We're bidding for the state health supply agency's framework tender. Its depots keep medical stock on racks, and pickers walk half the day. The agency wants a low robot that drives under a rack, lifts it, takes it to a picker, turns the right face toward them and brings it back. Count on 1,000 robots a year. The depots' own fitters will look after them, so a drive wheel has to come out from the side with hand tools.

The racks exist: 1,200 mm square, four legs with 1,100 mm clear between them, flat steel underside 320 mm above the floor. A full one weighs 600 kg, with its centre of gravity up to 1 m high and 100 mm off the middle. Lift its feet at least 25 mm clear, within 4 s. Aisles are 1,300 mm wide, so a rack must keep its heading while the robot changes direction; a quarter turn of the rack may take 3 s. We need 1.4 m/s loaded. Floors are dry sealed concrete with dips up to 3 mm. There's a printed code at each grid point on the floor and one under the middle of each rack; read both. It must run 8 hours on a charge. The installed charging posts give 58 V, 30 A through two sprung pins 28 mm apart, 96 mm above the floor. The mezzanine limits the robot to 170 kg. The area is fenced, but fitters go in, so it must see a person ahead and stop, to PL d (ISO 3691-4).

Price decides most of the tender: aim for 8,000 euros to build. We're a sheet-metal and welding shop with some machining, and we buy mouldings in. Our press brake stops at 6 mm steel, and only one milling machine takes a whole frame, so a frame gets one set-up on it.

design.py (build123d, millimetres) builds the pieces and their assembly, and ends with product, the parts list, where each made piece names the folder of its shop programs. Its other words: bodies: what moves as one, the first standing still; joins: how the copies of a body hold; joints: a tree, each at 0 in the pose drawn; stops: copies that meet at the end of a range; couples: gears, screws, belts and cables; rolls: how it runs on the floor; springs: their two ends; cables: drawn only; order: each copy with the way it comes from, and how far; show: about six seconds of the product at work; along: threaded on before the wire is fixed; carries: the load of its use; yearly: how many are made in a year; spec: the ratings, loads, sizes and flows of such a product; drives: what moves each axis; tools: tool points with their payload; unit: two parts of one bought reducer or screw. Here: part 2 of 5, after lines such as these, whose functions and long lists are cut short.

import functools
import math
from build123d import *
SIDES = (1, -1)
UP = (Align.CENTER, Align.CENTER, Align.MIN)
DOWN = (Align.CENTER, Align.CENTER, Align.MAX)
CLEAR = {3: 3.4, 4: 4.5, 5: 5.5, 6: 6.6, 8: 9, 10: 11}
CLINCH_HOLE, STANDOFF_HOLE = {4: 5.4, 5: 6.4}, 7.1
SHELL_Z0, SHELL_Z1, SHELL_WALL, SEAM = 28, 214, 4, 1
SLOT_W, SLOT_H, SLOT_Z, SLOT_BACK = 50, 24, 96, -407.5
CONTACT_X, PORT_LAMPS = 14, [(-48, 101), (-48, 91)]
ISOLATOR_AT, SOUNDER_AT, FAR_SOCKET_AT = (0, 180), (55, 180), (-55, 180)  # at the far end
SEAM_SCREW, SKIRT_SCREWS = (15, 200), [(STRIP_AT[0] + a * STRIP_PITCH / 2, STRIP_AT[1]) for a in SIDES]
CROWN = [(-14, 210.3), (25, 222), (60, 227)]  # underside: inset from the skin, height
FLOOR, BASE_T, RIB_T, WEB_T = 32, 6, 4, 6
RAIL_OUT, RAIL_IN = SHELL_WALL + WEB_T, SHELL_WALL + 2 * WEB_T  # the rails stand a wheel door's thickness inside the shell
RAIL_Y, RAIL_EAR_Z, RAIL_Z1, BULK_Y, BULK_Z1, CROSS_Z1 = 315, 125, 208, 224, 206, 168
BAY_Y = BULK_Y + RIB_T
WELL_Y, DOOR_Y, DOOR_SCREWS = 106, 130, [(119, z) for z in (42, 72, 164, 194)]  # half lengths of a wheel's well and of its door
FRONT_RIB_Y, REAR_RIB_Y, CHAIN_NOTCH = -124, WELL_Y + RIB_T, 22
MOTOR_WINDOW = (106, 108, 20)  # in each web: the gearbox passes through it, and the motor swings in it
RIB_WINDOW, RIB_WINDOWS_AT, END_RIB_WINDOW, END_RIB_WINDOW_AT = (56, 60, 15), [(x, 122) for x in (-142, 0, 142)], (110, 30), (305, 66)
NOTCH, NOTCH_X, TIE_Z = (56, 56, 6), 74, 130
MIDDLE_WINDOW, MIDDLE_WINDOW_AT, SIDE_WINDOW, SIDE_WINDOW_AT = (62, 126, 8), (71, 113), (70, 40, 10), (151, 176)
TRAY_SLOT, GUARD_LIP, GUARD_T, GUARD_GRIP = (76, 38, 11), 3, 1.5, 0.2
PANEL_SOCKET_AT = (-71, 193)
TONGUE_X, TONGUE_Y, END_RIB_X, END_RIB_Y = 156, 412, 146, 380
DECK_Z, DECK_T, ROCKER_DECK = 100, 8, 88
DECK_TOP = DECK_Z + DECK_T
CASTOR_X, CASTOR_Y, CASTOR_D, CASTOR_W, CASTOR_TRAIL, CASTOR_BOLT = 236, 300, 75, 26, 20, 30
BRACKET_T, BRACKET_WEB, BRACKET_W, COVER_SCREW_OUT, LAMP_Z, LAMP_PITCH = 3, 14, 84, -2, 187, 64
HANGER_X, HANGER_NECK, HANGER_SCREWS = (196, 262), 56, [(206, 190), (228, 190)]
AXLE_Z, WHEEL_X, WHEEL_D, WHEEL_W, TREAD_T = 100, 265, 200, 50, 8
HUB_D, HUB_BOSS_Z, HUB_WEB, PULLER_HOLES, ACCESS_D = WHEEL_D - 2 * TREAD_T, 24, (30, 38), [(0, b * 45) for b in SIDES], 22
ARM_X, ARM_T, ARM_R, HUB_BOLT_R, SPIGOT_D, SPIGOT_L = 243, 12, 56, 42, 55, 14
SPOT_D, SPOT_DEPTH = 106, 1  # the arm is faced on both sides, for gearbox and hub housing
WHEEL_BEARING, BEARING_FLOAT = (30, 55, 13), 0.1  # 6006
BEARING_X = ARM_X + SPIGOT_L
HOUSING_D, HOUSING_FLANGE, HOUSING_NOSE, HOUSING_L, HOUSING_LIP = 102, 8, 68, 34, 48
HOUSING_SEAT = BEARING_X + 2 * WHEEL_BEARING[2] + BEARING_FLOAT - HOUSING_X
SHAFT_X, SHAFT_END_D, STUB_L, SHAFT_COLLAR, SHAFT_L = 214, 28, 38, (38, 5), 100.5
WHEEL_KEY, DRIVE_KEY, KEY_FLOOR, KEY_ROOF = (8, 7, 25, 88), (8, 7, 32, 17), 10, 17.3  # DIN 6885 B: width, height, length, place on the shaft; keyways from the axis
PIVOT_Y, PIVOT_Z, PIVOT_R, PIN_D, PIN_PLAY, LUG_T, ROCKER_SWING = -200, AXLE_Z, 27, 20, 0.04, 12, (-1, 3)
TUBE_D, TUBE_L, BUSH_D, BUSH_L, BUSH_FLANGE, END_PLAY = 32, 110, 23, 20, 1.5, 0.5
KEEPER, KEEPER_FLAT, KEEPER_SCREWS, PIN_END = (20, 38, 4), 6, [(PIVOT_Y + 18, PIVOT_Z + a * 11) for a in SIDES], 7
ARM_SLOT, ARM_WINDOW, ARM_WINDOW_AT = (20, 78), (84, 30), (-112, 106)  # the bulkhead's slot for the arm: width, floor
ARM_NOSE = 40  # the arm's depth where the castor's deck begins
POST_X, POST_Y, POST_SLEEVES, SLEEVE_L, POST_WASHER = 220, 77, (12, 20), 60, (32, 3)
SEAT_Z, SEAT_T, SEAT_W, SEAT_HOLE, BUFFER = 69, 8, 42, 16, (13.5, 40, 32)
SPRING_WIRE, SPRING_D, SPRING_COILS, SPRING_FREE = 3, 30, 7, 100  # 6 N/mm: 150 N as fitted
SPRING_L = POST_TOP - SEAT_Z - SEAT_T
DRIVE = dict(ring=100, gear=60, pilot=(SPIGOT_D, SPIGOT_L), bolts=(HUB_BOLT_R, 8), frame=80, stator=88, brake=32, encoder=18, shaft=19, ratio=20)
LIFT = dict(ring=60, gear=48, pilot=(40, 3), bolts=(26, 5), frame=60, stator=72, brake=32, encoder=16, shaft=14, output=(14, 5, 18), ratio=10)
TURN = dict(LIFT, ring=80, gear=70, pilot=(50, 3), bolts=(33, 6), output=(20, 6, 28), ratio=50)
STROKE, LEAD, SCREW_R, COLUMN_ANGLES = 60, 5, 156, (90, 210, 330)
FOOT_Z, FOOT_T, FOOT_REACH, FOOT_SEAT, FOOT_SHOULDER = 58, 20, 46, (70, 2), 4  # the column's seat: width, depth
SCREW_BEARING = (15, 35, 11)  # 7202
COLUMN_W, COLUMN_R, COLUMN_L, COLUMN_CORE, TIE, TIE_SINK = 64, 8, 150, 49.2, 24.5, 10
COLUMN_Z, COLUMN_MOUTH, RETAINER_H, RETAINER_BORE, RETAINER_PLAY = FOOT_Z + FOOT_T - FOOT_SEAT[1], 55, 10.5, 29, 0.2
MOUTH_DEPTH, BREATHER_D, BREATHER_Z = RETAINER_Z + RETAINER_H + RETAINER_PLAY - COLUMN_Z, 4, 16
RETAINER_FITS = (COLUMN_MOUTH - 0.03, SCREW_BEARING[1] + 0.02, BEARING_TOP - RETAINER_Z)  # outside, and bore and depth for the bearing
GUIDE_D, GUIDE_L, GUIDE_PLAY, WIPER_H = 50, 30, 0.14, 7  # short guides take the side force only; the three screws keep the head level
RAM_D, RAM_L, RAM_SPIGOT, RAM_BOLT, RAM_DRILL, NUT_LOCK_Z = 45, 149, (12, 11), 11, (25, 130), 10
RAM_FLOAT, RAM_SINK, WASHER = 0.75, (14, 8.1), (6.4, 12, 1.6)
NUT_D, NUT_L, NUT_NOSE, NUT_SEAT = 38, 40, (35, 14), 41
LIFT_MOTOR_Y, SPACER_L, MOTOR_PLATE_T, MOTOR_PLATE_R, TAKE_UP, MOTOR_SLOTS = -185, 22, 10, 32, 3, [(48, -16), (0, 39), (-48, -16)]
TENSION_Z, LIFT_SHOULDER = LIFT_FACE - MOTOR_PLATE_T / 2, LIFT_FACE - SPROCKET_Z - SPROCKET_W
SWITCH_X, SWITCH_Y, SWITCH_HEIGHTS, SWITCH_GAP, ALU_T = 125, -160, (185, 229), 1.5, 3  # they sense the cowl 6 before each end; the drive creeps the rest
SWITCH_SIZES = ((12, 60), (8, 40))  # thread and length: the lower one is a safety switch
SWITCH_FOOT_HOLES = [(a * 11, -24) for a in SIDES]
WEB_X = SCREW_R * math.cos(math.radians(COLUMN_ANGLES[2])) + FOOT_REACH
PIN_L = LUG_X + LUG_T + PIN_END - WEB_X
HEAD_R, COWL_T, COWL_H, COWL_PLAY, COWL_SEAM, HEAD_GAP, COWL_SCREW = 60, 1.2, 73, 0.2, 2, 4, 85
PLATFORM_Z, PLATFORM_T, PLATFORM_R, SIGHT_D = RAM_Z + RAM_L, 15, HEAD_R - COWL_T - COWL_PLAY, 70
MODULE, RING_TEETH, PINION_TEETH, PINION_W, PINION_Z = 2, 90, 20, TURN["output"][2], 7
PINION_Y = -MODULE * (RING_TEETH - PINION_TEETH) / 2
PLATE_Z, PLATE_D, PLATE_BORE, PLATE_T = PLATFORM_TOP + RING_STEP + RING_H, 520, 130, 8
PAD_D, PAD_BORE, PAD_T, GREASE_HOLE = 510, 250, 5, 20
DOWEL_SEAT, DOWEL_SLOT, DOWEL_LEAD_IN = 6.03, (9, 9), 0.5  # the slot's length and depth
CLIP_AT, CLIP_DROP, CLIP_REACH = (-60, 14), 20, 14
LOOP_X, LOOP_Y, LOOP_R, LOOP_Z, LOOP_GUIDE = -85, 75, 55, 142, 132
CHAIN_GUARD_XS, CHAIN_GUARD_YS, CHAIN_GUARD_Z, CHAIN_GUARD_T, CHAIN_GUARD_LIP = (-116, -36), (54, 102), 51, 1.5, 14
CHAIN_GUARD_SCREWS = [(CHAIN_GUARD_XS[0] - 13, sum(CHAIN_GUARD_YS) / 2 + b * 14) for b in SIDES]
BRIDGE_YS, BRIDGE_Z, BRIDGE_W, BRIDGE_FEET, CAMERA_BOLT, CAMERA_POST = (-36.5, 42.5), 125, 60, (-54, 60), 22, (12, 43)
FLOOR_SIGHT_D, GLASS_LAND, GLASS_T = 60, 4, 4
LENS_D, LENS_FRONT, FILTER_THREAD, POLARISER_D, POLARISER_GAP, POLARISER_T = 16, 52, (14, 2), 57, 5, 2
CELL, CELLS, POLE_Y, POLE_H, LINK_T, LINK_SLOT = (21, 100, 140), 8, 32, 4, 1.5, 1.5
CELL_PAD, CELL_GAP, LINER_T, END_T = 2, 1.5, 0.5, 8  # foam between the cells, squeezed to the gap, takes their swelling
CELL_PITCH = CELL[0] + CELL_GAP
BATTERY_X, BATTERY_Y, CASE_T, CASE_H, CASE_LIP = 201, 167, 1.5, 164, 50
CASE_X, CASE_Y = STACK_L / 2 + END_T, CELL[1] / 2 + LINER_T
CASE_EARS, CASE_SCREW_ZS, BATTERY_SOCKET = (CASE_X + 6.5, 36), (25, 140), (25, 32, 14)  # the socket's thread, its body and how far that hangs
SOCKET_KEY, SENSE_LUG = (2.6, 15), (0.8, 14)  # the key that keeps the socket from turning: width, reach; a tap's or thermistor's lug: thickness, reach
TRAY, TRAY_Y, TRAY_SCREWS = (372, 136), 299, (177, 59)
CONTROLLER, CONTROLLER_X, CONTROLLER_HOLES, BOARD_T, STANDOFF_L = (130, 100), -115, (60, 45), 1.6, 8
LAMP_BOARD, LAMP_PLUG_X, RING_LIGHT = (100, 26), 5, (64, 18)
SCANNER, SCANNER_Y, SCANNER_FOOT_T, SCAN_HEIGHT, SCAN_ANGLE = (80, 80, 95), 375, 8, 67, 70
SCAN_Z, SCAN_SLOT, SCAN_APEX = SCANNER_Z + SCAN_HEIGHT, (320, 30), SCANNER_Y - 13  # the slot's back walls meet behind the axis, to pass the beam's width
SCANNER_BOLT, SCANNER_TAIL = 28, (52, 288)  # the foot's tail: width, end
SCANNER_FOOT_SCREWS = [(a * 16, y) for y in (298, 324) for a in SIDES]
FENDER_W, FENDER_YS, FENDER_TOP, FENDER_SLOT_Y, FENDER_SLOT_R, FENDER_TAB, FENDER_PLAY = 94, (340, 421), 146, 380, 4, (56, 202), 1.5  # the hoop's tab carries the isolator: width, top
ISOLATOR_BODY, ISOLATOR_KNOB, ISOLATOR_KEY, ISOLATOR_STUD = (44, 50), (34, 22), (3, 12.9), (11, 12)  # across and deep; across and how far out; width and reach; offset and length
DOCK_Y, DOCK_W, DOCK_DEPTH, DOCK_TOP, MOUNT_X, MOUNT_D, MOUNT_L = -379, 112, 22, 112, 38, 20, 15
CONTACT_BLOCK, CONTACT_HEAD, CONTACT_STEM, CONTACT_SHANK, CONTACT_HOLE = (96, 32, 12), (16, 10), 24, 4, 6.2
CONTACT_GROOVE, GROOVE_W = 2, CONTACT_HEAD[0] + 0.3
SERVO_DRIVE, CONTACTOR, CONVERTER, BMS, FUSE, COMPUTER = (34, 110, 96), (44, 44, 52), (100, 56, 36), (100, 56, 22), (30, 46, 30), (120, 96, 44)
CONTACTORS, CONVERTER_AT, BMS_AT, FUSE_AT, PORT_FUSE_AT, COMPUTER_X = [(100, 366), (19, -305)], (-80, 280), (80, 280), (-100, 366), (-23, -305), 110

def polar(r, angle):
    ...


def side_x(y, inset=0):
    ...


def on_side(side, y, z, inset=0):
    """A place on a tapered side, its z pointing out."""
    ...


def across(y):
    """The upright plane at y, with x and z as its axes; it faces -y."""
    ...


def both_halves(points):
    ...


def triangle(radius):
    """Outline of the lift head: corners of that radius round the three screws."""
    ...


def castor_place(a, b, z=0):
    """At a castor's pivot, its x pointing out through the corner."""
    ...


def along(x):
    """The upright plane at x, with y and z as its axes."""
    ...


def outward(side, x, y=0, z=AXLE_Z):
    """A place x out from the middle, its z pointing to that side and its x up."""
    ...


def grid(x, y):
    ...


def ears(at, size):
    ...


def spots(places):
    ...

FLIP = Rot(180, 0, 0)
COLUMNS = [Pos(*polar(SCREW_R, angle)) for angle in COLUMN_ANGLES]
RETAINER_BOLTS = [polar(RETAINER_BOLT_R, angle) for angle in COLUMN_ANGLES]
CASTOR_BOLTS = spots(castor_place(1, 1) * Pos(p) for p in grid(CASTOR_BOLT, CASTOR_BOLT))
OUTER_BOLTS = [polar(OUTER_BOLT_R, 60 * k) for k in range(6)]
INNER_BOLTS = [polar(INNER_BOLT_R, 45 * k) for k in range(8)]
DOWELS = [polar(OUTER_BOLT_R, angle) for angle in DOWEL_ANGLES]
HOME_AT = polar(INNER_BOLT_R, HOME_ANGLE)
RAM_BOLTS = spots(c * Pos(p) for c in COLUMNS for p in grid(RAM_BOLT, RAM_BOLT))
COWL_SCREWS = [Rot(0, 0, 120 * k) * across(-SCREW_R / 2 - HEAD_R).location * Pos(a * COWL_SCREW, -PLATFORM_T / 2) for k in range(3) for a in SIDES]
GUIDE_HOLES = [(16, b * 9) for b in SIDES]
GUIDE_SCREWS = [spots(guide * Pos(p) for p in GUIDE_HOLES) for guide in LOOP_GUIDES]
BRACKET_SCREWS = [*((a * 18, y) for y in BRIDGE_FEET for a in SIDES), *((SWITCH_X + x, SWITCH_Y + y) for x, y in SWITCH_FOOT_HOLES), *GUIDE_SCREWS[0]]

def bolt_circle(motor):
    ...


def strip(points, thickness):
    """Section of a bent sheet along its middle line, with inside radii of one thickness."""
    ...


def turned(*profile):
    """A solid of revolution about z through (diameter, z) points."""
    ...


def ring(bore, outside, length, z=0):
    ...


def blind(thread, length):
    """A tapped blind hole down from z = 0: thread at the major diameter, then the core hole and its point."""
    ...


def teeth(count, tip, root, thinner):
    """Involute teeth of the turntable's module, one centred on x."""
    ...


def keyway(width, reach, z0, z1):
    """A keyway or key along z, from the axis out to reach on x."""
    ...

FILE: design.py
def make_wheel_door():
    """Joins two rails across a wheel's well. With it off, the wheel comes out of the side with its shaft and bearings."""
    middle = SHELL_WALL + WEB_T / 2
    with BuildPart() as part:
        with BuildSketch(Plane.XY.offset(SHELL_Z0)):
            add(strip([(side_x(y, middle), y) for y in (-DOOR_Y, 0, DOOR_Y)], WEB_T))
        extrude(amount=RAIL_Z1 - SHELL_Z0, dir=(0, 0, 1))
        with BuildSketch(*(Plane(on_side(1, b * 62, (SHELL_Z0 + RAIL_Z1) / 2, middle)) for b in SIDES)):
            RectangleRounded(120, 76, 20)
        extrude(amount=WEB_T, both=True, mode=Mode.SUBTRACT)
        with Locations(*(on_side(1, b * y, z, SHELL_WALL) for y, z in DOOR_SCREWS for b in SIDES)):
            CounterSinkHole(CLEAR[6] / 2, HEADS["ISO10642"][6][0] / 2, 10, counter_sink_angle=90)
        with Locations(*(on_side(1, b * SEAM_SCREW[0], SEAM_SCREW[1]) for b in SIDES)):
            Hole(2, 12)
    return part.part


def bulkhead_outline():
    with BuildSketch() as outline:
        with Locations((0, (FLOOR + BULK_Z1) / 2)):
            Rectangle(2 * side_x(BAY_Y, RAIL_IN), BULK_Z1 - FLOOR)
        with Locations(*both_halves([MIDDLE_WINDOW_AT])):
            RectangleRounded(*MIDDLE_WINDOW, mode=Mode.SUBTRACT)
        with Locations(PANEL_SOCKET_AT):
            Circle(16.2 / 2, mode=Mode.SUBTRACT)
        with Locations(*both_halves([(NOTCH_X + 22, PANEL_SOCKET_AT[1])])):  # for cable ties
            Circle(2.5, mode=Mode.SUBTRACT)
    return outline.sketch


def make_bulkhead():
    with BuildPart() as part:
        with BuildSketch():
            add(bulkhead_outline())
            with Locations(*both_halves([(208, 150)])):
                RectangleRounded(160, 60, 20, mode=Mode.SUBTRACT)
        extrude(amount=RIB_T)
    return part.part


def make_slotted_bulkhead():
    """At the charging end: the rockers are lowered into its slots."""
    with BuildPart() as part:
        with BuildSketch():
            add(bulkhead_outline())
            with Locations(*both_halves([SIDE_WINDOW_AT])):
                RectangleRounded(*SIDE_WINDOW, mode=Mode.SUBTRACT)
            with Locations(*both_halves([(ARM_X - SPOT_DEPTH + ARM_T / 2, ARM_SLOT[1])])):
                RectangleRounded(ARM_SLOT[0], BULK_Z1, 8, align=(Align.CENTER, Align.MIN), mode=Mode.SUBTRACT)
            with Locations(*both_halves(HANGER_SCREWS), (0, TENSION_Z)):
                Circle(CLEAR[5] / 2, mode=Mode.SUBTRACT)
        extrude(amount=RIB_T)
    return part.part


def cross_rib(half, notch, thickness):
    """A rib across the lift, from the outline of its right half; the chain passes through the notch under it."""
    with BuildPart() as part:
        with BuildSketch():
            Polygon(*both_halves(half), align=None)
            with Locations((0, FLOOR)):
                RectangleRounded(2 * notch, 2 * CHAIN_NOTCH, 5, mode=Mode.SUBTRACT)
            with Locations(*both_halves([(NOTCH_X, CROSS_Z1)])):  # cable ways: power on the right, signals on the left
                RectangleRounded(*NOTCH, mode=Mode.SUBTRACT)
            with Locations(*RIB_WINDOWS_AT):
                RectangleRounded(*RIB_WINDOW, mode=Mode.SUBTRACT)
            with Locations(*both_halves([(NOTCH_X + a * 14, TIE_Z) for a in SIDES])):  # for cable ties
                Circle(2.5, mode=Mode.SUBTRACT)
        extrude(amount=thickness)
    return part.part


def make_front_rib():
    return cross_rib([(WEB_X, FLOOR), (WEB_X, CROSS_Z1)], 100, WEB_T)


def make_rear_rib():
    """Its raised ends wall the wheels off from the batteries."""
    x = side_x(REAR_RIB_Y, RAIL_IN)
    return cross_rib([(x, FLOOR), (x, BULK_Z1), (WHEEL_X - 20, BULK_Z1), (WHEEL_X - 60, CROSS_Z1)], 74, RIB_T)


def make_pivot_web():
    """From the slotted bulkhead to the rear rib, round a wheel motor: it carries a column's foot to the rocker's pin."""
    with BuildPart() as part:
        with BuildSketch():
            Polygon((-BULK_Y, FLOOR), (WELL_Y, FLOOR), (WELL_Y, CROSS_Z1), (FRONT_RIB_Y - 16, CROSS_Z1), (-BULK_Y, PIVOT_Z + 36), align=None)
            with Locations((0, AXLE_Z)):
                RectangleRounded(*MOTOR_WINDOW, mode=Mode.SUBTRACT)
            with Locations((PIVOT_Y, PIVOT_Z)):
                Circle(PIN_D / 2, mode=Mode.SUBTRACT)
            with Locations(*((b * 80, CROSS_Z1 - 12) for b in SIDES)):  # for cable ties
                Circle(3, mode=Mode.SUBTRACT)
        extrude(amount=WEB_T)
    return part.part


def make_dock_bracket():
    """A channel that stands on the base plate and takes the charger's push."""
    x, y = DOCK_W / 2, DOCK_Y + RIB_T / 2
    with BuildPart() as part:
        with BuildSketch():
            add(strip(both_halves([(x, DOCK_Y - DOCK_DEPTH), (x, y)]), RIB_T))
        extrude(amount=DOCK_TOP - FLOOR, dir=(0, 0, 1))
        with BuildSketch(across(y)):
            with Locations((0, DOCK_TOP - FLOOR)):  # room for the contacts' nuts and leads
                RectangleRounded(SLOT_W, 72, 6)
            with Locations(*both_halves([(MOUNT_X, SLOT_Z - FLOOR)])):
                Circle(CLEAR[6] / 2)
        extrude(amount=RIB_T, both=True, mode=Mode.SUBTRACT)
    return part.part


def make_end_rib():
    with BuildPart() as part:
        with BuildSketch():
            Polygon((BAY_Y, FLOOR), (END_RIB_Y + 20, FLOOR), (END_RIB_Y + 20, FLOOR + 20), (END_RIB_Y, DECK_Z), (BAY_Y, DECK_Z), align=None)
            with Locations(END_RIB_WINDOW_AT):
                SlotOverall(*END_RIB_WINDOW, mode=Mode.SUBTRACT)
        extrude(amount=RIB_T)
    return part.part


def make_castor_deck():
    with BuildPart() as part:
        with BuildSketch() as outline:
            Polygon((END_RIB_X, BAY_Y), *((side_x(y, RAIL_IN), y) for y in (BAY_Y, RAIL_Y)), (256, 366), (END_RIB_X, END_RIB_Y), align=None)
            fillet([v for v in outline.vertices() if v.X > END_RIB_X and v.Y > RAIL_Y + 1], 20)
            with Locations(*CASTOR_BOLTS):
                Circle(CLEAR[8] / 2, mode=Mode.SUBTRACT)
            with Locations(*((TRAY_SCREWS[0], TRAY_Y + b * TRAY_SCREWS[1]) for b in SIDES)):
                Circle(2.5, mode=Mode.SUBTRACT)
        extrude(amount=DECK_T)
    return part.part


def make_pivot_lug():
    """Stands in the corner of base plate and slotted bulkhead."""
    with BuildPart() as part:
        with BuildSketch() as outline:
            with Locations((-BULK_Y, FLOOR)):
                Rectangle(56, PIVOT_Z + 24 - FLOOR, align=(Align.MIN, Align.MIN))
            fillet(outline.vertices().group_by(Axis.Y)[-1].sort_by(Axis.X)[-1], 10)
            with Locations((PIVOT_Y, PIVOT_Z)):
                Circle(PIN_D / 2, mode=Mode.SUBTRACT)
            with Locations(*KEEPER_SCREWS):
                Circle(2.5, mode=Mode.SUBTRACT)
        extrude(amount=LUG_T)
    return part.part


def guard_channel(z0, z1):
    x, (back, front) = FENDER_W / 2 - RIB_T / 2, FENDER_YS
    with BuildPart() as part:
        with BuildSketch(Plane.XY.offset(z0)):
            add(strip(both_halves([(x, back), (x, front - RIB_T / 2)]), RIB_T))
        extrude(amount=z1 - z0, dir=(0, 0, 1))
    return part.part


def make_scanner_guard():
    """A channel round the scanner that takes knocks below the beam, and doesn't touch the scanner; its cheeks rise behind the beam to the hoop."""
    with BuildPart() as part:
        add(guard_channel(FLOOR, SCAN_Z + SCAN_SLOT[1] / 2))
        with BuildSketch(Plane.YZ):
            with Locations((FENDER_SLOT_Y, SCAN_Z - SCAN_SLOT[1] / 2)):
                RectangleRounded(SCANNER[1], 2 * SCAN_SLOT[1], FENDER_SLOT_R, align=(Align.MIN, Align.MIN))
        extrude(amount=FENDER_W, both=True, mode=Mode.SUBTRACT)
    return part.part


def make_guard_hoop():
    """Takes knocks above the beam; its tab carries the isolator."""
    tab, top = FENDER_TAB
    with BuildPart() as part:
        add(guard_channel(SCAN_Z + SCAN_SLOT[1] / 2, FENDER_TOP))
        with BuildSketch(across(FENDER_YS[1])):
            with Locations((0, top)):
                RectangleRounded(tab, top - FENDER_TOP + 10, 8, align=(Align.CENTER, Align.MAX))
            with Locations(ISOLATOR_AT):
                Circle(22.3 / 2, mode=Mode.SUBTRACT)
                Rectangle(ISOLATOR_KEY[0] + 1, ISOLATOR_KEY[1] + 0.3, align=(Align.CENTER, Align.MIN), mode=Mode.SUBTRACT)
        extrude(amount=RIB_T)
    return part.part


def make_lamp_bracket():
    """At the far end: stands on two castor screws, carries a lamp board and holds a corner of the top cover."""
    high, t = CROWN[-1][1] - DECK_TOP, BRACKET_T
    with BuildPart() as part:
        with BuildSketch(Plane.XZ):
            add(strip([(44, t / 2), (BRACKET_WEB, t / 2), (BRACKET_WEB, high - t / 2), (COVER_SCREW_OUT - 12, high - t / 2)], t))
        extrude(amount=BRACKET_W / 2, both=True)
        with Locations(*((0, b * 35, high - 22) for b in SIDES)):
            Box(60, 42, 30, align=UP, mode=Mode.SUBTRACT)
        with Locations(*((CASTOR_BOLT, b * CASTOR_BOLT, t) for b in SIDES)):
            Hole(CLEAR[8] / 2, t)
        with Locations((COVER_SCREW_OUT, 0, high)):
            Hole(CLINCH_HOLE[5] / 2, t)
        with BuildSketch(along(BRACKET_WEB)):
            with Locations(*((b * LAMP_PITCH / 2, LAMP_Z - DECK_TOP) for b in SIDES)):
                Circle(4.2 / 2)
            with Locations((0, LAMP_Z - DECK_TOP - 32)):
                Circle(8)
        extrude(amount=t, both=True, mode=Mode.SUBTRACT)
    return part.part


def lamp_hanger():
    """At the charging end, where the castors swing: reaches out from the bulkhead, holds a corner of the top cover, and a lamp board hangs from it."""
    t, top, corner, (x0, x1) = BRACKET_T, CROWN[-1][1], castor_place(1, -1), HANGER_X
    y, neck = -BAY_Y - t / 2, [(corner * Pos(BRACKET_WEB - 6, b * HANGER_NECK / 2)).position for b in SIDES]
    with BuildPart() as part:
        with BuildSketch(along(x0)):
            add(strip([(y, HANGER_SCREWS[0][1] - 16), (y, top - t / 2), (y - 10, top - t / 2)], t))
        extrude(amount=x1 - x0)
        with BuildSketch(Plane.XY.offset(top)):
            Polygon(*((p.X, p.Y) for p in neck[::-1]), (x1, y - 10), (x0, y - 10), align=None)
        extrude(amount=t, dir=(0, 0, -1))
        with BuildSketch(Plane(corner * Plane.XZ.location)):
            add(strip([(BRACKET_WEB - 6, top - t / 2), (BRACKET_WEB, top - t / 2), (BRACKET_WEB, LAMP_Z)], t))
        extrude(amount=HANGER_NECK / 2, both=True)
        with BuildSketch(Plane(corner * along(BRACKET_WEB).location * Pos(0, LAMP_Z))):
            RectangleRounded(BRACKET_W, 32, 4)
            with Locations(*LAMP_HOLES):
                Circle(4.2 / 2, mode=Mode.SUBTRACT)
        extrude(amount=t / 2, both=True)
        with Locations(corner * Pos(COVER_SCREW_OUT, 0, top), *(across(-BAY_Y - t).location * Pos(p) for p in HANGER_SCREWS)):
            Hole(CLINCH_HOLE[5] / 2, t)
    return part.part


def make_right_lamp_hanger():
    return lamp_hanger()


def make_left_lamp_hanger():
    with BuildPart() as part:
        add(mirror(lamp_hanger(), Plane.YZ, mode=Mode.PRIVATE))
    return part.part


# ---------------------------------------------------------------- wheel drives


def arm_outline():
    tail, end = POST_Y + SEAT_W / 2, -CASTOR_Y - ROCKER_DECK / 2 + 4
    axle = lambda angle: tuple(Vector(0, AXLE_Z) + Vector(polar(ARM_R, angle)))[:2]
    pivot = lambda angle: tuple(Vector(PIVOT_Y, PIVOT_Z) + Vector(polar(PIVOT_R, angle)))[:2]
    under = [(end, DECK_TOP), (-BAY_Y - 8, DECK_TOP), pivot(205), pivot(262), axle(262), axle(282), (tail, SEAT_Z - 6)]
    over = [(tail, SEAT_Z + SEAT_T + 8), axle(48), axle(94), (-CASTOR_Y + ROCKER_DECK / 2, DECK_TOP + ARM_NOSE), (end, DECK_TOP + 10)]
    with BuildSketch() as outline:
        Polygon(*under, *over, align=None)
        fillet([outline.vertices().sort_by_distance(p)[0] for p in (under[1], over[3])], 12)
        for centre, radius in (((PIVOT_Y, PIVOT_Z), PIVOT_R), ((0, AXLE_Z), ARM_R)):
            with Locations(centre):
                Circle(radius)
        with Locations((PIVOT_Y, PIVOT_Z)):
            Circle(TUBE_D / 2, mode=Mode.SUBTRACT)
        with Locations((0, AXLE_Z)):
            Circle(SPIGOT_D / 2, mode=Mode.SUBTRACT)
        with Locations(ARM_WINDOW_AT):
            SlotOverall(*ARM_WINDOW, mode=Mode.SUBTRACT)
    return outline.sketch


def make_rocker_arm():
    with BuildPart() as part:
        extrude(arm_outline(), amount=ARM_T, dir=(0, 0, 1))
        with Locations((0, AXLE_Z, 0), (0, AXLE_Z, ARM_T)):
            Cylinder(SPOT_D / 2, 2 * SPOT_DEPTH, mode=Mode.SUBTRACT)
        with Locations(*((x, AXLE_Z + y) for x, y in bolt_circle(DRIVE))):
            Hole(CLEAR[8] / 2)
    return part.part


def make_rocker_tube():
    d, end = TUBE_D - 0.1, TUBE_L
    return turned((BUSH_D + 1, 0), (d - 1, 0), (d, 0.5), (d, end - 0.5), (d - 1, end), (BUSH_D + 1, end), (BUSH_D, end - 0.5), (BUSH_D, 0.5))


def make_rocker_deck():
    """Welded under the arm's end; a castor hangs from it."""
    with BuildPart() as part:
        with BuildSketch():
            RectangleRounded(ROCKER_DECK, ROCKER_DECK, 12)
            with Locations(*grid(CASTOR_BOLT, CASTOR_BOLT)):
                Circle(CLEAR[8] / 2, mode=Mode.SUBTRACT)
        extrude(amount=DECK_T)
    return part.part


def make_spring_seat():
    """Welded to the inside of the arm's tail, on its +x edge."""
    with BuildPart() as part:
        with BuildSketch() as outline:
            with Locations((ARM_X - SPOT_DEPTH - POST_X, 0)):
                Rectangle(SEAT_W + 1, SEAT_W, align=(Align.MAX, Align.CENTER))
            fillet(outline.vertices().group_by(Axis.X)[0], 8)
            Circle(SEAT_HOLE / 2, mode=Mode.SUBTRACT)
        extrude(amount=SEAT_T)
    return part.part


def make_wheel_spring():
    return ring(SPRING_D - 2 * SPRING_WIRE, SPRING_D, SPRING_L)


def make_pivot_pin():
    """Its outer end is z = 0, with a thread to draw it by and the slot in which the keeper holds it from turning."""
    d = PIN_D - PIN_PLAY
    with BuildPart() as part:
        add(turned((0, 0), (d - 1, 0), (d, -0.5), (d, 1 - PIN_L), (d - 2, -PIN_L), (0, -PIN_L)))
        add(blind(6, 12), mode=Mode.SUBTRACT)
        with Locations((KEEPER_FLAT, 0, -PIN_END - 0.1)):
            Box(PIN_D, PIN_D, KEEPER[2] + 0.2, align=(Align.MIN, Align.CENTER, Align.MIN), mode=Mode.SUBTRACT)
    return part.part


def make_pin_keeper():
    with BuildPart() as part:
        with BuildSketch():
            with Locations((PIVOT_Y + KEEPER_FLAT, PIVOT_Z)):
                RectangleRounded(*KEEPER[:2], 3, align=(Align.MIN, Align.CENTER))
            with Locations(*KEEPER_SCREWS):
                Circle(CLEAR[5] / 2, mode=Mode.SUBTRACT)
        extrude(amount=KEEPER[2])
    return part.part


def make_hub_housing():
    with BuildPart() as part:
        add(turned((SPIGOT_D + 1, 0), (HOUSING_D, 0), (HOUSING_D, HOUSING_FLANGE), (HOUSING_NOSE, HOUSING_FLANGE), (HOUSING_NOSE, HOUSING_L - 1), (HOUSING_NOSE - 2, HOUSING_L), (HOUSING_LIP, HOUSING_L), (HOUSING_LIP, HOUSING_SEAT), (SPIGOT_D, HOUSING_SEAT), (SPIGOT_D, 0.5)))
        with Locations(*bolt_circle(DRIVE)):
            Hole(CLEAR[8] / 2)
    return part.part


def shaft_diameters():
    """Stub in the gearbox (g6), bearing seat (k5) and wheel seat (r6)."""
    return SHAFT_END_D - 0.015, WHEEL_BEARING[0] + 0.01, SHAFT_END_D + 0.03


COLLAR_END = STUB_L + SHAFT_COLLAR[1]
JOURNAL_END = COLLAR_END + 2 * WHEEL_BEARING[2] - 0.5
KEYWAYS = [(-2, DRIVE_KEY[3] + DRIVE_KEY[2] / 2), (WHEEL_KEY[3] - WHEEL_KEY[2] / 2, SHAFT_L + 2)]  # the centres of their round ends: both run out at the shaft's ends


def make_wheel_shaft():
    stub, journal, seat = shaft_diameters()
    inner = [(0, 0), (stub - 2, 0), (stub, 1), (stub, STUB_L), (SHAFT_COLLAR[0], STUB_L), (SHAFT_COLLAR[0], COLLAR_END)]
    outer = [(journal, COLLAR_END), (journal, JOURNAL_END - 1), (seat, JOURNAL_END), (seat, SHAFT_L - 1), (seat - 2, SHAFT_L), (0, SHAFT_L)]
    with BuildPart() as part:
        add(turned(*inner, *outer))
        with Locations((0, 0, SHAFT_L)):
            add(blind(10, 20), mode=Mode.SUBTRACT)
        for z0, z1 in KEYWAYS:
            with BuildSketch(along(KEY_FLOOR)):
                with Locations((0, (z0 + z1) / 2)):
                    SlotCenterToCenter(z1 - z0, WHEEL_KEY[0], rotation=90)
            extrude(amount=10, mode=Mode.SUBTRACT)
    return part.part


def make_wheel_spacer():
    return ring(SHAFT_END_D + 0.2, SHAFT_COLLAR[0], WHEEL_X + HUB_BOSS_Z - BEARING_X - 2 * WHEEL_BEARING[2])


def hub_casting(stock=0):
    """Rim, web and boss with their draft; stock is added on the faces that are turned."""
    rim, (low, high), lean = HUB_D / 2, HUB_WEB, math.tan(math.radians(3))
    z0, z1, zb, middle = -stock, WHEEL_W + stock, HUB_BOSS_Z - stock, sum(HUB_WEB) / 2
    outside = [(rim + stock, z0), (rim + stock + 1, middle), (rim + stock, z1)] if stock else [(rim, z0), (rim, z1)]
    roots = [(rim - 8.5, high), (26, high), (26, low), (rim - 8.5, low)]
    with BuildPart() as part:
        with BuildSketch(Plane.XZ) as section:
            Polygon(*outside, (rim - 8.5 + (z1 - high) * lean, z1), *roots[:2], (26 - (z1 - high) * lean, z1), (0, z1), (0, zb), (26 - (low - zb) * lean, zb), *roots[2:], (rim - 8.5 + (low - z0) * lean, z0), align=None)
            fillet([section.vertices().sort_by_distance(p)[0] for p in roots], 4)
        revolve(axis=Axis.Z)
    return part.part


def make_wheel_hub():
    """The hub screws go in through the four holes in its web; a puller in the two threads draws it off its shaft."""
    bore = SHAFT_END_D
    with BuildPart() as part:
        add(hub_casting())
        add(turned((0, HUB_BOSS_Z), (bore + 1.6, HUB_BOSS_Z), (bore, HUB_BOSS_Z + 0.8), (bore, WHEEL_W), (0, WHEEL_W)), mode=Mode.SUBTRACT)
        add(keyway(WHEEL_KEY[0], KEY_ROOF, 0, WHEEL_W), mode=Mode.SUBTRACT)
        with Locations(*PULLER_HOLES):
            Hole(4)
        with Locations(*bolt_circle(DRIVE)):
            Hole(ACCESS_D / 2)
    return part.part


def make_tread():
    r = WHEEL_D / 2
    with BuildPart() as part:
        with BuildSketch(Plane.XZ) as section:
            with BuildLine():
                ThreePointArc((r - 0.8, 0), (r, WHEEL_W / 2), (r - 0.8, WHEEL_W))
                Polyline((r - 0.8, WHEEL_W), (HUB_D / 2, WHEEL_W), (HUB_D / 2, 0), (r - 0.8, 0))
            make_face()
            fillet(section.vertices().group_by(Axis.X)[-1], 3)
        revolve(axis=Axis.Z)
    return part.part


# ---------------------------------------------------------------- lift


def foot_outline(width, back, ahead):
    """Round the screw's axis: it reaches back toward -y and ahead toward +y."""
    with BuildSketch() as outline:
        with Locations((0, (ahead - back) / 2)):
            Rectangle(width, ahead + back)
        Circle(RETAINER_BORE / 2, mode=Mode.SUBTRACT)
    return outline.sketch


def foot_seat():
    with BuildSketch() as seat:
        RectangleRounded(FOOT_SEAT[0], FOOT_SEAT[0], 10.5)
    return seat.sketch


def foot(*sizes):
    """Welded between the chassis' walls, on a setting plug through its hatch. One program then cuts the three seats and bores from one zero on the chassis; the upper bearing stands proud and centres the retainer, which centres the column."""
    bore, seat = SCREW_BEARING[1], COLUMN_Z - FOOT_Z
    with BuildPart() as part:
        extrude(foot_outline(*sizes), amount=FOOT_T)
        with BuildSketch(Plane.XY.offset(seat)):
            add(foot_seat())
        extrude(amount=FOOT_SEAT[1], mode=Mode.SUBTRACT)
        add(turned((0, FOOT_SHOULDER), (bore, FOOT_SHOULDER), (bore, seat - 0.5), (bore + 1, seat), (0, seat)), mode=Mode.SUBTRACT)
        with Locations(*grid(TIE, TIE)):
            Hole(3)
        with Locations(*RETAINER_BOLTS):
            Hole(CLEAR[4] / 2)
    return part.part


SIDE_FOOT = (2 * FOOT_REACH, -SCREW_R / 2 - FRONT_RIB_Y, COLUMN_W / 2)
BRIDGE_FOOT_SIZES = (COLUMN_W, SCREW_R - REAR_RIB_Y, BULK_Y - SCREW_R)


def make_column_foot():
    return foot(*SIDE_FOOT)


def make_bridge_foot():
    return foot(*BRIDGE_FOOT_SIZES)


def column_section():
    with BuildSketch() as section:
        RectangleRounded(COLUMN_W, COLUMN_W, COLUMN_R)
        Circle(COLUMN_CORE / 2, mode=Mode.SUBTRACT)
        with Locations(*grid(TIE, TIE)):
            Circle(CLEAR[6] / 2, mode=Mode.SUBTRACT)
    return section.sketch


def make_bearing_retainer():
    """Three screws from under the foot draw its lip down on the bearings' outer rings. It centres the column, with end room, so that the column seats on its foot; the ram comes down on it."""
    d, bore, deep = RETAINER_FITS
    with BuildPart() as part:
        add(turned((bore + 1, 0), (d, 0), (d, RETAINER_H - 0.5), (d - 1, RETAINER_H), (RETAINER_BORE, RETAINER_H), (RETAINER_BORE, deep), (bore, deep), (bore, 0.5)))
        with Locations(*RETAINER_BOLTS):
            Hole(2)
    return part.part


def make_column():
    mouth, top, wiper = COLUMN_MOUTH, COLUMN_L, COLUMN_L - WIPER_H
    with BuildPart() as part:
        extrude(column_section(), amount=COLUMN_L)
        add(turned((0, 0), (mouth + 1, 0), (mouth, 0.5), (mouth, MOUTH_DEPTH), (0, MOUTH_DEPTH)), mode=Mode.SUBTRACT)
        add(turned((0, wiper - GUIDE_L), (GUIDE_D, wiper - GUIDE_L), (GUIDE_D, wiper - 0.5), (GUIDE_D + 1, wiper), (mouth, wiper), (mouth, top - 0.5), (mouth + 1, top), (0, top)), mode=Mode.SUBTRACT)
        with Locations(*((x, y, COLUMN_L) for x, y in grid(TIE, TIE))):
            Hole(5.5, TIE_SINK)
        with Locations(across(-COLUMN_W / 2).location * Pos(0, BREATHER_Z)):  # the air under the ram, and spent grease, pass here
            Hole(BREATHER_D / 2, COLUMN_W / 2)
    return part.part


def ram_bore():
    """The ram's inside from its lower end, as (diameter, depth): the nut's seat, its M35 x 1.5 thread and room for the thread to run out."""
    seat, thread, end = NUT_D + 0.4, NUT_NOSE[0], NUT_SEAT + NUT_NOSE[1] + 2
    return [(seat + 1, 0), (seat, 0.5), (seat, NUT_SEAT), (thread, NUT_SEAT), (thread, end), (thread - 1.6, end), (thread - 1.6, end + 6), (RAM_DRILL[0], end + 6)]


def make_ram():
    """Grease from the nipple in its spigot runs down the screw into the nut; a set screw locks the nut."""
    (spigot, high), (drill, deep) = RAM_SPIGOT, RAM_DRILL
    with BuildPart() as part:
        top = RAM_L + high
        outside = [(RAM_D - 2, 0), (RAM_D, 1), (RAM_D, RAM_L - 1), (RAM_D - 2, RAM_L), (spigot - 0.04, RAM_L), (spigot - 0.04, top - 1), (spigot - 2, top)]
        add(turned(*outside, (6, top), (6, top - 8), (5, top - 8), (5, deep - 0.182 * 5), (drill, deep - 0.182 * drill), *ram_bore()[::-1]))
        with Locations(*((x, y, RAM_L) for x, y in grid(RAM_BOLT, RAM_BOLT))):
            add(blind(6, 12), mode=Mode.SUBTRACT)
        with Locations(outward(1, RAM_D / 2, 0, NUT_LOCK_Z)):
            Hole(2, 6)
    return part.part


def make_motor_plate():
    """Slides on its slots; a screw through the bulkhead draws it back to tension the chain."""
    (x, y), (_, nose), _ = MOTOR_SLOTS
    with BuildPart() as part:
        with BuildSketch() as outline:
            Polygon(*both_halves([(x + 14, -MOTOR_PLATE_R), (x + 14, y + 16), (MOTOR_PLATE_R, 26), (12, nose + 12)]), align=None)
            fillet(outline.vertices(), 8)
            Circle(LIFT["pilot"][0] / 2 + 0.2, mode=Mode.SUBTRACT)
            with Locations(*bolt_circle(LIFT)):
                Circle(CLEAR[5] / 2, mode=Mode.SUBTRACT)
            with Locations(*MOTOR_SLOTS):
                SlotCenterToCenter(2 * TAKE_UP, 7.5, rotation=90, mode=Mode.SUBTRACT)
        extrude(amount=MOTOR_PLATE_T, dir=(0, 0, 1))
        with Locations(across(-MOTOR_PLATE_R).location * Pos(0, MOTOR_PLATE_T / 2)):
            Hole(2.5, 14)
    return part.part


def make_loop_guide():
    """The head's cables are tied to the end of its leg, and their loop rolls along its face, x = 0."""
    with BuildPart() as part:
        with BuildSketch(Plane.XZ):
            add(strip([(25, ALU_T / 2), (ALU_T / 2, ALU_T / 2), (ALU_T / 2, LOOP_GUIDE)], ALU_T))
        extrude(amount=17, both=True)
        with Locations(*((x, y, ALU_T) for x, y in GUIDE_HOLES)):
            Hole(CLEAR[5] / 2, ALU_T)
        with Locations(*(outward(1, ALU_T, b * 11, LOOP_GUIDE - z) for b in SIDES for z in (7, 16))):
            Hole(2, ALU_T)
    return part.part

def make_chain_guard():
    (x0, x1), (y0, y1), t = CHAIN_GUARD_XS, CHAIN_GUARD_YS, CHAIN_GUARD_T
    low, high = FLOOR + t / 2, CHAIN_GUARD_Z + t / 2
    with BuildPart() as part:
        with BuildSketch(across(y1)):
            add(strip([(x0 - 22, low), (x0, low), (x0, high), (x1, high), (x1, FLOOR)], t))
        extrude(amount=y1 - y0)
        with BuildSketch(along(x0 + 6)):
            add(strip([(y0 + 5, high), (y0 - 3, high), (y0 - 3, high + CHAIN_GUARD_LIP)], t))
        extrude(amount=x1 - x0 - 12, dir=(1, 0, 0))
        with Locations(*CHAIN_GUARD_SCREWS):
            Hole(CLEAR[5] / 2)
    return part.part


def make_switch_bracket():
    with BuildPart() as part:
        with BuildSketch(Plane.YZ):
            add(strip([(-34, ALU_T / 2), (0, ALU_T / 2), (0, SWITCH_HEIGHTS[1] + 10 - FLOOR)], ALU_T))
        extrude(amount=18, both=True)
        with Locations(*((x, y, ALU_T) for x, y in SWITCH_FOOT_HOLES)):
            Hole(CLEAR[5] / 2, ALU_T)
        with BuildSketch(Plane.XZ):
            for z, (thread, _) in zip(SWITCH_HEIGHTS, SWITCH_SIZES):
                with Locations((0, z - FLOOR)):
                    Circle(thread / 2 + 0.2)
        extrude(amount=ALU_T, both=True, mode=Mode.SUBTRACT)
    return part.part


# ---------------------------------------------------------------- lift head and turntable

TURN_BOLTS = [(x, PINION_Y + y) for x, y in bolt_circle(TURN)]


def dowel_slot():
    with BuildSketch() as slot:
        with Locations(DOWELS[1]):
            SlotOverall(DOWEL_SLOT[0], DOWEL_SEAT)
    return slot.sketch


def make_lift_platform():
    """Its top is z = 0."""
    with BuildPart() as part:
        with BuildSketch():
            add(triangle(PLATFORM_R))
            Circle(SIGHT_D / 2, mode=Mode.SUBTRACT)
        extrude(amount=PLATFORM_T, dir=(0, 0, -1))
        spigots = ((spots(COLUMNS[:1]), RAM_SPIGOT[0]), (spots(COLUMNS[1:]), RAM_SPIGOT[0] + 2 * RAM_FLOAT))
        for places, d in (*spigots, (OUTER_BOLTS, CLEAR[8]), (DOWELS[:1], DOWEL_SEAT), ([HOME_AT], 8), (GUIDE_SCREWS[1], 5), ([(0, PINION_Y)], TURN["pilot"][0])):
            with Locations(*places):
                Hole(d / 2)
        extrude(dowel_slot(), amount=DOWEL_SLOT[1], dir=(0, 0, -1), mode=Mode.SUBTRACT)
        mouths = part.faces().sort_by(Axis.Z)[-1].inner_wires()
        chamfer([edge for place in DOWELS for edge in mouths.sort_by_distance(place)[0].edges()], DOWEL_LEAD_IN)
        with Locations(*RAM_BOLTS):
            CounterBoreHole(3 + RAM_FLOAT, RAM_SINK[0] / 2, RAM_SINK[1])
        with Locations(*TURN_BOLTS):
            CounterBoreHole(CLEAR[6] / 2, 5.5, 6.5)
        with Locations(*(p * Pos(0, 0, PLATFORM_R - HEAD_R) for p in COWL_SCREWS), Pos(*CLIP_AT, -PLATFORM_T) * FLIP):
            add(blind(4, 10), mode=Mode.SUBTRACT)
    return part.part


def make_cowl():
    """Its top is z = 0. The seam, in a side that faces the far end, stays open, so that the band springs over the platform."""
    with BuildPart() as part:
        with BuildSketch():
            add(triangle(HEAD_R))
            add(triangle(HEAD_R - COWL_T), mode=Mode.SUBTRACT)
            Rectangle(2 * SCREW_R, COWL_SEAM, rotation=30, align=(Align.MIN, Align.CENTER), mode=Mode.SUBTRACT)
        extrude(amount=COWL_H, dir=(0, 0, -1))
        with Locations(*COWL_SCREWS):
            Hole(5.5 / 2, 3)
    return part.part


def make_pinion():
    pitch, (bore, key_width, _) = MODULE * PINION_TEETH / 2, TURN["output"]
    with BuildPart() as part:
        extrude(teeth(PINION_TEETH, pitch + MODULE, pitch - 1.25 * MODULE, 0.12), amount=PINION_W, dir=(0, 0, 1))
        add(turned((0, 0), (bore + 1, 0), (bore, 0.5), (bore, PINION_W), (0, PINION_W)), mode=Mode.SUBTRACT)
        add(keyway(key_width, bore / 2 + 2.8, 0, PINION_W), mode=Mode.SUBTRACT)
    return part.part


def plate_blank(bore, outside, thickness):
    """The table turns the one small hole over each ram in turn, for the grease gun."""
    with BuildPart() as part:
        add(ring(bore, outside, thickness))
        with Locations((0, SCREW_R)):
            Hole(GREASE_HOLE / 2)
    return part.part


def make_load_plate():
    with BuildPart() as part:
        add(plate_blank(PLATE_BORE, PLATE_D, PLATE_T))
        with Locations(*((x, y, PLATE_T) for x, y in INNER_BOLTS)):
            CounterSinkHole(CLEAR[8] / 2, 17.92 / 2, counter_sink_angle=90)
    return part.part


def make_grip_pad():
    return plate_blank(PAD_BORE, PAD_D, PAD_T)


# ---------------------------------------------------------------- electrics


def make_camera_bridge():
    low, high, (near, far) = ALU_T / 2, BRIDGE_Z - FLOOR - ALU_T / 2, BRIDGE_YS
    with BuildPart() as part:
        with BuildSketch(Plane.YZ):
            add(strip([(BRIDGE_FEET[1] + 9, low), (far, low), (far, high), (near, high), (near, low), (BRIDGE_FEET[0] - 9, low)], ALU_T))
        extrude(amount=BRIDGE_W / 2, both=True)
        with Locations(*BRACKET_SCREWS[:4]):
            Hole(CLEAR[5] / 2)
        with Locations(*((a * CAMERA_BOLT, 0) for a in SIDES)):
            Hole(CLEAR[4] / 2)
    return part.part


def window(opening):
    with BuildPart() as part:
        Cylinder(opening / 2 + GLASS_LAND, GLASS_T, align=UP)
    return part.part


def make_floor_window():
    return window(FLOOR_SIGHT_D)


def make_rack_window():
    """Shuts the load plate's opening over the pinion, a millimetre below the top of the pad."""
    return window(PLATE_BORE)


def make_light_polariser():
    """Cut from acrylic sheet with a linear polarising layer, which lies the same way to the holes in each."""
    with BuildPart() as part:
        with BuildSketch():
            Circle(POLARISER_D / 2)
            Circle(LENS_D / 2 + 0.3, mode=Mode.SUBTRACT)
            with Locations(*RING_HOLES):
                Circle(CLEAR[3] / 2, mode=Mode.SUBTRACT)
        extrude(amount=POLARISER_T)
    return part.part


SCANNER_BOLTS = [(x, SCANNER_Y + y) for x, y in grid(SCANNER_BOLT, SCANNER_BOLT)]


def scanner_foot_outline():
    half, (tail, end), back = SCANNER[0] / 2, SCANNER_TAIL, SCANNER_Y - SCANNER[1] / 2
    with BuildSketch() as outline:
        Polygon(*both_halves([(tail / 2, end), (tail / 2, back - 10), (half, back), (half, TONGUE_Y + 2)]), align=None)
        fillet(outline.vertices(), 5)
        with Locations(*SCANNER_FOOT_SCREWS):
            Circle(CLEAR[5] / 2, mode=Mode.SUBTRACT)
    return outline.sketch


def make_scanner_foot():
    """Lies flat on the base plate, and keeps the scan plane level with it."""
    with BuildPart() as part:
        extrude(scanner_foot_outline(), amount=SCANNER_FOOT_T, dir=(0, 0, 1))
        with Locations(*(Pos(p) * FLIP for p in SCANNER_BOLTS)):
            CounterSinkHole(CLEAR[5] / 2, HEADS["ISO10642"][5][0] / 2, counter_sink_angle=90)
    return part.part


def make_electronics_tray():
    with BuildPart() as part:
        with BuildSketch():
            RectangleRounded(*TRAY, 8)
            for places, d in ((grid(*TRAY_SCREWS), CLEAR[5]), (ears((COMPUTER_X, 0), COMPUTER), CLINCH_HOLE[4]), ([(CONTROLLER_X + x, y) for x, y in grid(*CONTROLLER_HOLES)], 4.2)):
                with Locations(*places):
                    Circle(d / 2, mode=Mode.SUBTRACT)
            RectangleRounded(*TRAY_SLOT, align=(Align.CENTER, Align.MAX), mode=Mode.SUBTRACT)  # cables come up from the power section
            with Locations((0, SCANNER_Y - SCANNER[1] / 2 - 3 - TRAY_Y)):  # for the scanner and its guard
                RectangleRounded(FENDER_W + 2 * FENDER_PLAY, SCANNER[1], 4, align=(Align.CENTER, Align.MIN), mode=Mode.SUBTRACT)
        extrude(amount=ALU_T)
    return part.part


def case_screws(side, heights):
    """On the outside of a battery's long wall, over its two end plates."""
    return [Plane((a * (CASE_X - END_T / 2), side * (CASE_Y + CASE_T), z), x_dir=(1, 0, 0), z_dir=(0, side, 0)).location for z in heights for a in SIDES]


TRAY_WALL_SCREWS = case_screws(-1, CASE_SCREW_ZS) + case_screws(1, CASE_SCREW_ZS[:1])
LID_SCREWS = case_screws(1, CASE_SCREW_ZS[1:]) + [Pos(a * (CASE_X - END_T / 2), 0, CASE_H + CASE_T) for a in SIDES]


def make_battery_tray():
    """Floor, the whole wall that faces the wheel, and a low one opposite; with the lid it ties the two end plates together."""
    t, y = CASE_T, CASE_Y + CASE_T / 2
    with BuildPart() as part:
        with BuildSketch():
            RectangleRounded(2 * CASE_EARS[0] + 13, 2 * (CASE_Y - 3 * t), 3)
            with Locations(*grid(*CASE_EARS)):
                Circle(CLEAR[5] / 2, mode=Mode.SUBTRACT)
        extrude(amount=t)
        with BuildSketch(Plane.YZ):
            add(strip([(y, CASE_LIP), (y, t / 2), (-y, t / 2), (-y, CASE_H - 0.3)], t))
        extrude(amount=CASE_X, both=True)
        with Locations(*TRAY_WALL_SCREWS):
            Hole(CLEAR[4] / 2, t)
    return part.part


def make_battery_lid():
    t, y, z = CASE_T, CASE_Y + CASE_T / 2, CASE_H + CASE_T / 2
    with BuildPart() as part:
        with BuildSketch(Plane.YZ):
            add(strip([(y, CASE_LIP + 0.5), (y, z), (-CASE_Y - t, z)], t))
        extrude(amount=CASE_X, both=True)
        with Locations(*LID_SCREWS):
            Hole(CLEAR[4] / 2, t)
        with Locations((0, 0, CASE_H + t)):
            Hole(BATTERY_SOCKET[0] / 2 + 0.15, t)
        add(keyway(SOCKET_KEY[0] + 0.4, SOCKET_KEY[1] + 0.3, CASE_H, CASE_H + t), mode=Mode.SUBTRACT)
    return part.part


END_TAPS = [*(Plane((b * CASE_Y, z, END_T / 2), x_dir=(0, 1, 0), z_dir=(b, 0, 0)).location for b in SIDES for z in CASE_SCREW_ZS), Pos(0, CASE_H, END_T / 2) * Rot(-90, 0, 0)]


def battery_end_outline():
    with BuildSketch() as outline:
        with Locations((0, (CASE_H + CASE_T) / 2)):
            RectangleRounded(2 * CASE_Y, CASE_H - CASE_T, 2)
    return outline.sketch


def make_battery_end():
    with BuildPart() as part:
        extrude(battery_end_outline(), amount=END_T)
        with Locations(*END_TAPS):
            add(blind(4, 10), mode=Mode.SUBTRACT)
    return part.part


def make_cell_pad():
    with BuildPart() as part:
        with BuildSketch():
            RectangleRounded(CELL[1] - 2, CELL[2] - 2, 3)
        extrude(amount=CELL_PAD)
    return part.part


def make_cell_link():
    """One hole is a slot, for the cells' scatter."""
    with BuildPart() as part:
        with BuildSketch():
            RectangleRounded(CELL_PITCH + 16, 16, 3)
            with Locations((-CELL_PITCH / 2, 0)):
                Circle(CLEAR[4] / 2, mode=Mode.SUBTRACT)
            with Locations((CELL_PITCH / 2, 0)):
                SlotCenterToCenter(LINK_SLOT, CLEAR[4], mode=Mode.SUBTRACT)
        extrude(amount=LINK_T)
    return part.part


def make_contact_block():
    """Its groove keeps the contacts' square heads from turning."""
    length, height, thick = CONTACT_BLOCK
    with BuildPart() as part:
        Box(length, height, thick, align=UP)
        with Locations((0, 0, thick)):
            Box(length, GROOVE_W, CONTACT_GROOVE, align=DOWN, mode=Mode.SUBTRACT)
        for x, d in ((CONTACT_X, CONTACT_HOLE), (MOUNT_X, CLEAR[6])):
            with Locations(*both_halves([(x, 0)])):
                Hole(d / 2)
    return part.part


def make_charge_contact():
    width, high = CONTACT_HEAD
    with BuildPart() as part:
        Box(width, width, high, align=UP)
        add(turned((0, 0), (6, 0), (6, 0.8 - CONTACT_STEM), (4.4, -CONTACT_STEM), (0, -CONTACT_STEM)))
    return part.part


def board(outline, holes):
    with BuildPart() as part:
        with BuildSketch():
            add(outline)
            with Locations(*holes):
                Circle(3.2 / 2, mode=Mode.SUBTRACT)
        extrude(amount=BOARD_T)
    return part.part


LAMP_HOLES = [(a * LAMP_PITCH / 2, 0) for a in SIDES]
RING_HOLES = [(a * CAMERA_POST[0], a * CAMERA_POST[0]) for a in SIDES]


def make_controller_board():
    return board(Rectangle(*CONTROLLER), grid(*CONTROLLER_HOLES))


def make_lamp_board():
    return board(Rectangle(*LAMP_BOARD), LAMP_HOLES)


def make_ring_light():
    return board(Circle(RING_LIGHT[0] / 2) - Circle(RING_LIGHT[1] / 2), RING_HOLES)


# ---------------------------------------------------------------- bought parts

HEADS = {  # head diameter, height, key
    "ISO4762": {4: (7, 4, 3), 5: (8.5, 5, 4), 6: (10, 6, 5), 8: (13, 8, 6)},
    "ISO7380": {4: (7.6, 2.2, 2.5), 5: (9.5, 2.75, 3), 6: (10.5, 3.3, 4), 8: (14, 4.4, 5), 10: (17.5, 5.5, 6)},
    "ISO10642": {5: (11.2, 3.1, 3), 6: (13.44, 3.72, 4), 8: (17.92, 4.96, 5)},
    "ISO7045": {3: (5.6, 2.4, 2)},
    "TAPPING": {2.9: (5.5, 2.4, 2)},
}
SCREWS = {
    "Castor screw": "ISO4762 M8x30", "Door screw": "ISO10642 M6x12", "Hanger screw": "ISO7380 M5x10", "Keeper screw": "ISO7380 M5x14", "Hub screw": "ISO4762 M8x30", "Wheel bolt": "ISO7380 M10x20",
    "Retainer screw": "ISO4762 M4x25", "Tie screw": "ISO4762 M6x150", "Shaft end screw": "ISO7380 M5x14", "Stop screw": "ISO7380 M8x20", "Idler screw": "ISO7380 M8x25", "Lift gearbox screw": "ISO7380 M5x20",
    "Motor plate screw": "ISO4762 M6x40", "Tension screw": "ISO4762 M5x20", "Bracket screw": "ISO4762 M5x10", "Guide screw": "ISO4762 M5x12", "Clip screw": "ISO4762 M4x12",
    "Turn gearbox screw": "ISO4762 M6x20", "Ring bolt": "ISO4762 M8x30", "Ram screw": "ISO4762 M6x18", "Cowl screw": "ISO7380 M4x8", "Home flag": "ISO7380 M4x8", "Plate screw": "ISO10642 M8x25",
    "Post screw": "ISO4762 M8x130", "Chain guard screw": "ISO4762 M5x8", "Scanner screw": "ISO10642 M5x16", "Scanner foot screw": "ISO7380 M5x14", "Light screw": "ISO7045 M3x16",
    "Camera screw": "ISO4762 M4x12", "Board screw": "ISO7045 M3x6", "Cell screw": "ISO7380 M4x8", "Battery lid screw": "ISO7380 M4x10", "Battery screw": "ISO4762 M5x8",
    "Unit screw": "ISO4762 M4x10", "Earth screw": "ISO4762 M5x8", "Strap screw": "ISO7380 M5x10", "Tray screw": "ISO4762 M5x10", "Mount screw": "ISO7380 M6x10", "Block screw": "ISO7380 M6x16",
    "Shell screw": "ISO7380 M4x10", "Strip screw": "ISO7380 M4x12", "Cover screw": "ISO7380 M5x10", "Panel screw": "TAPPING 2.9x13", "Port screw": "TAPPING 2.9x9.5",
}


@functools.cache
def screw(name):
    standard, size = SCREWS[name].split()
    d, length = (float(v) for v in size.lstrip("M").split("x"))
    head, high, key = HEADS[standard][d]
    tip = [(0, -length), (0.6, -length), (d, 0.8 * d - length)] if standard == "TAPPING" else [(0, -length), (0.8 * d, -length), (d, 0.1 * d - length)]
    crown = {
        "ISO4762": [(d, 0), (head, 0), (head, 0.9 * high), (0.9 * head, high), (0, high)],
        "ISO10642": [(d, -high), (head, 0), (0, 0)],
    }.get(standard, [(d, 0), (head, 0), (head, 0.2 * high), (0.85 * head, 0.6 * high), (0.55 * head, high), (0, high)])
    with BuildPart() as part:
        add(turned(*tip, *crown))
        with BuildSketch(Plane.XY.offset(crown[-1][1])):
            RegularPolygon(key / 2, 6, major_radius=False)
        extrude(amount=-0.55 * high, mode=Mode.SUBTRACT)
    return part.part


@functools.cache
def nut(thread, flats, high):
    with BuildPart() as part:
        with BuildSketch():
            RegularPolygon(flats / 2, 6, major_radius=False)
            Circle(thread / 2, mode=Mode.SUBTRACT)
        extrude(amount=high)
    return part.part


def clinch_nut(thread):
    body = {4: 7.9, 5: 8.7}[thread]
    return turned((thread, -0.9), (CLINCH_HOLE[thread], -0.9), (CLINCH_HOLE[thread], 0), (body, 0), (body, 2), (thread, 2))


def bearing_ring(size, outer):
    bore, outside, width = size
    race = bore + 0.36 * (outside - bore)
    return ring(race + 0.6, outside, width) if outer else ring(bore, race, width)


def key(size):
    with BuildPart() as part:
        Box(size[1], size[0], size[2], align=(Align.MIN, Align.CENTER, Align.CENTER))
    return part.part


def make_nut_set_screw():
    with BuildPart() as part:
        add(turned((0, 0), (4, 0), (4, -3.5), (3.1, -4), (0, -4)))
        with BuildSketch():
            RegularPolygon(1, 6, major_radius=False)
        extrude(amount=-1.5, mode=Mode.SUBTRACT)
    return part.part


def make_pivot_bush():
    """ISO 3547 wrapped bush, with the bore that it has once it is pressed into 23 H7."""
    bore = PIN_D + PIN_PLAY
    return turned((bore, BUSH_FLANGE), (30, BUSH_FLANGE), (30, 0), (BUSH_D + 0.05, 0), (BUSH_D + 0.05, 0.5 - BUSH_L), (BUSH_D - 1, -BUSH_L), (bore, -BUSH_L))
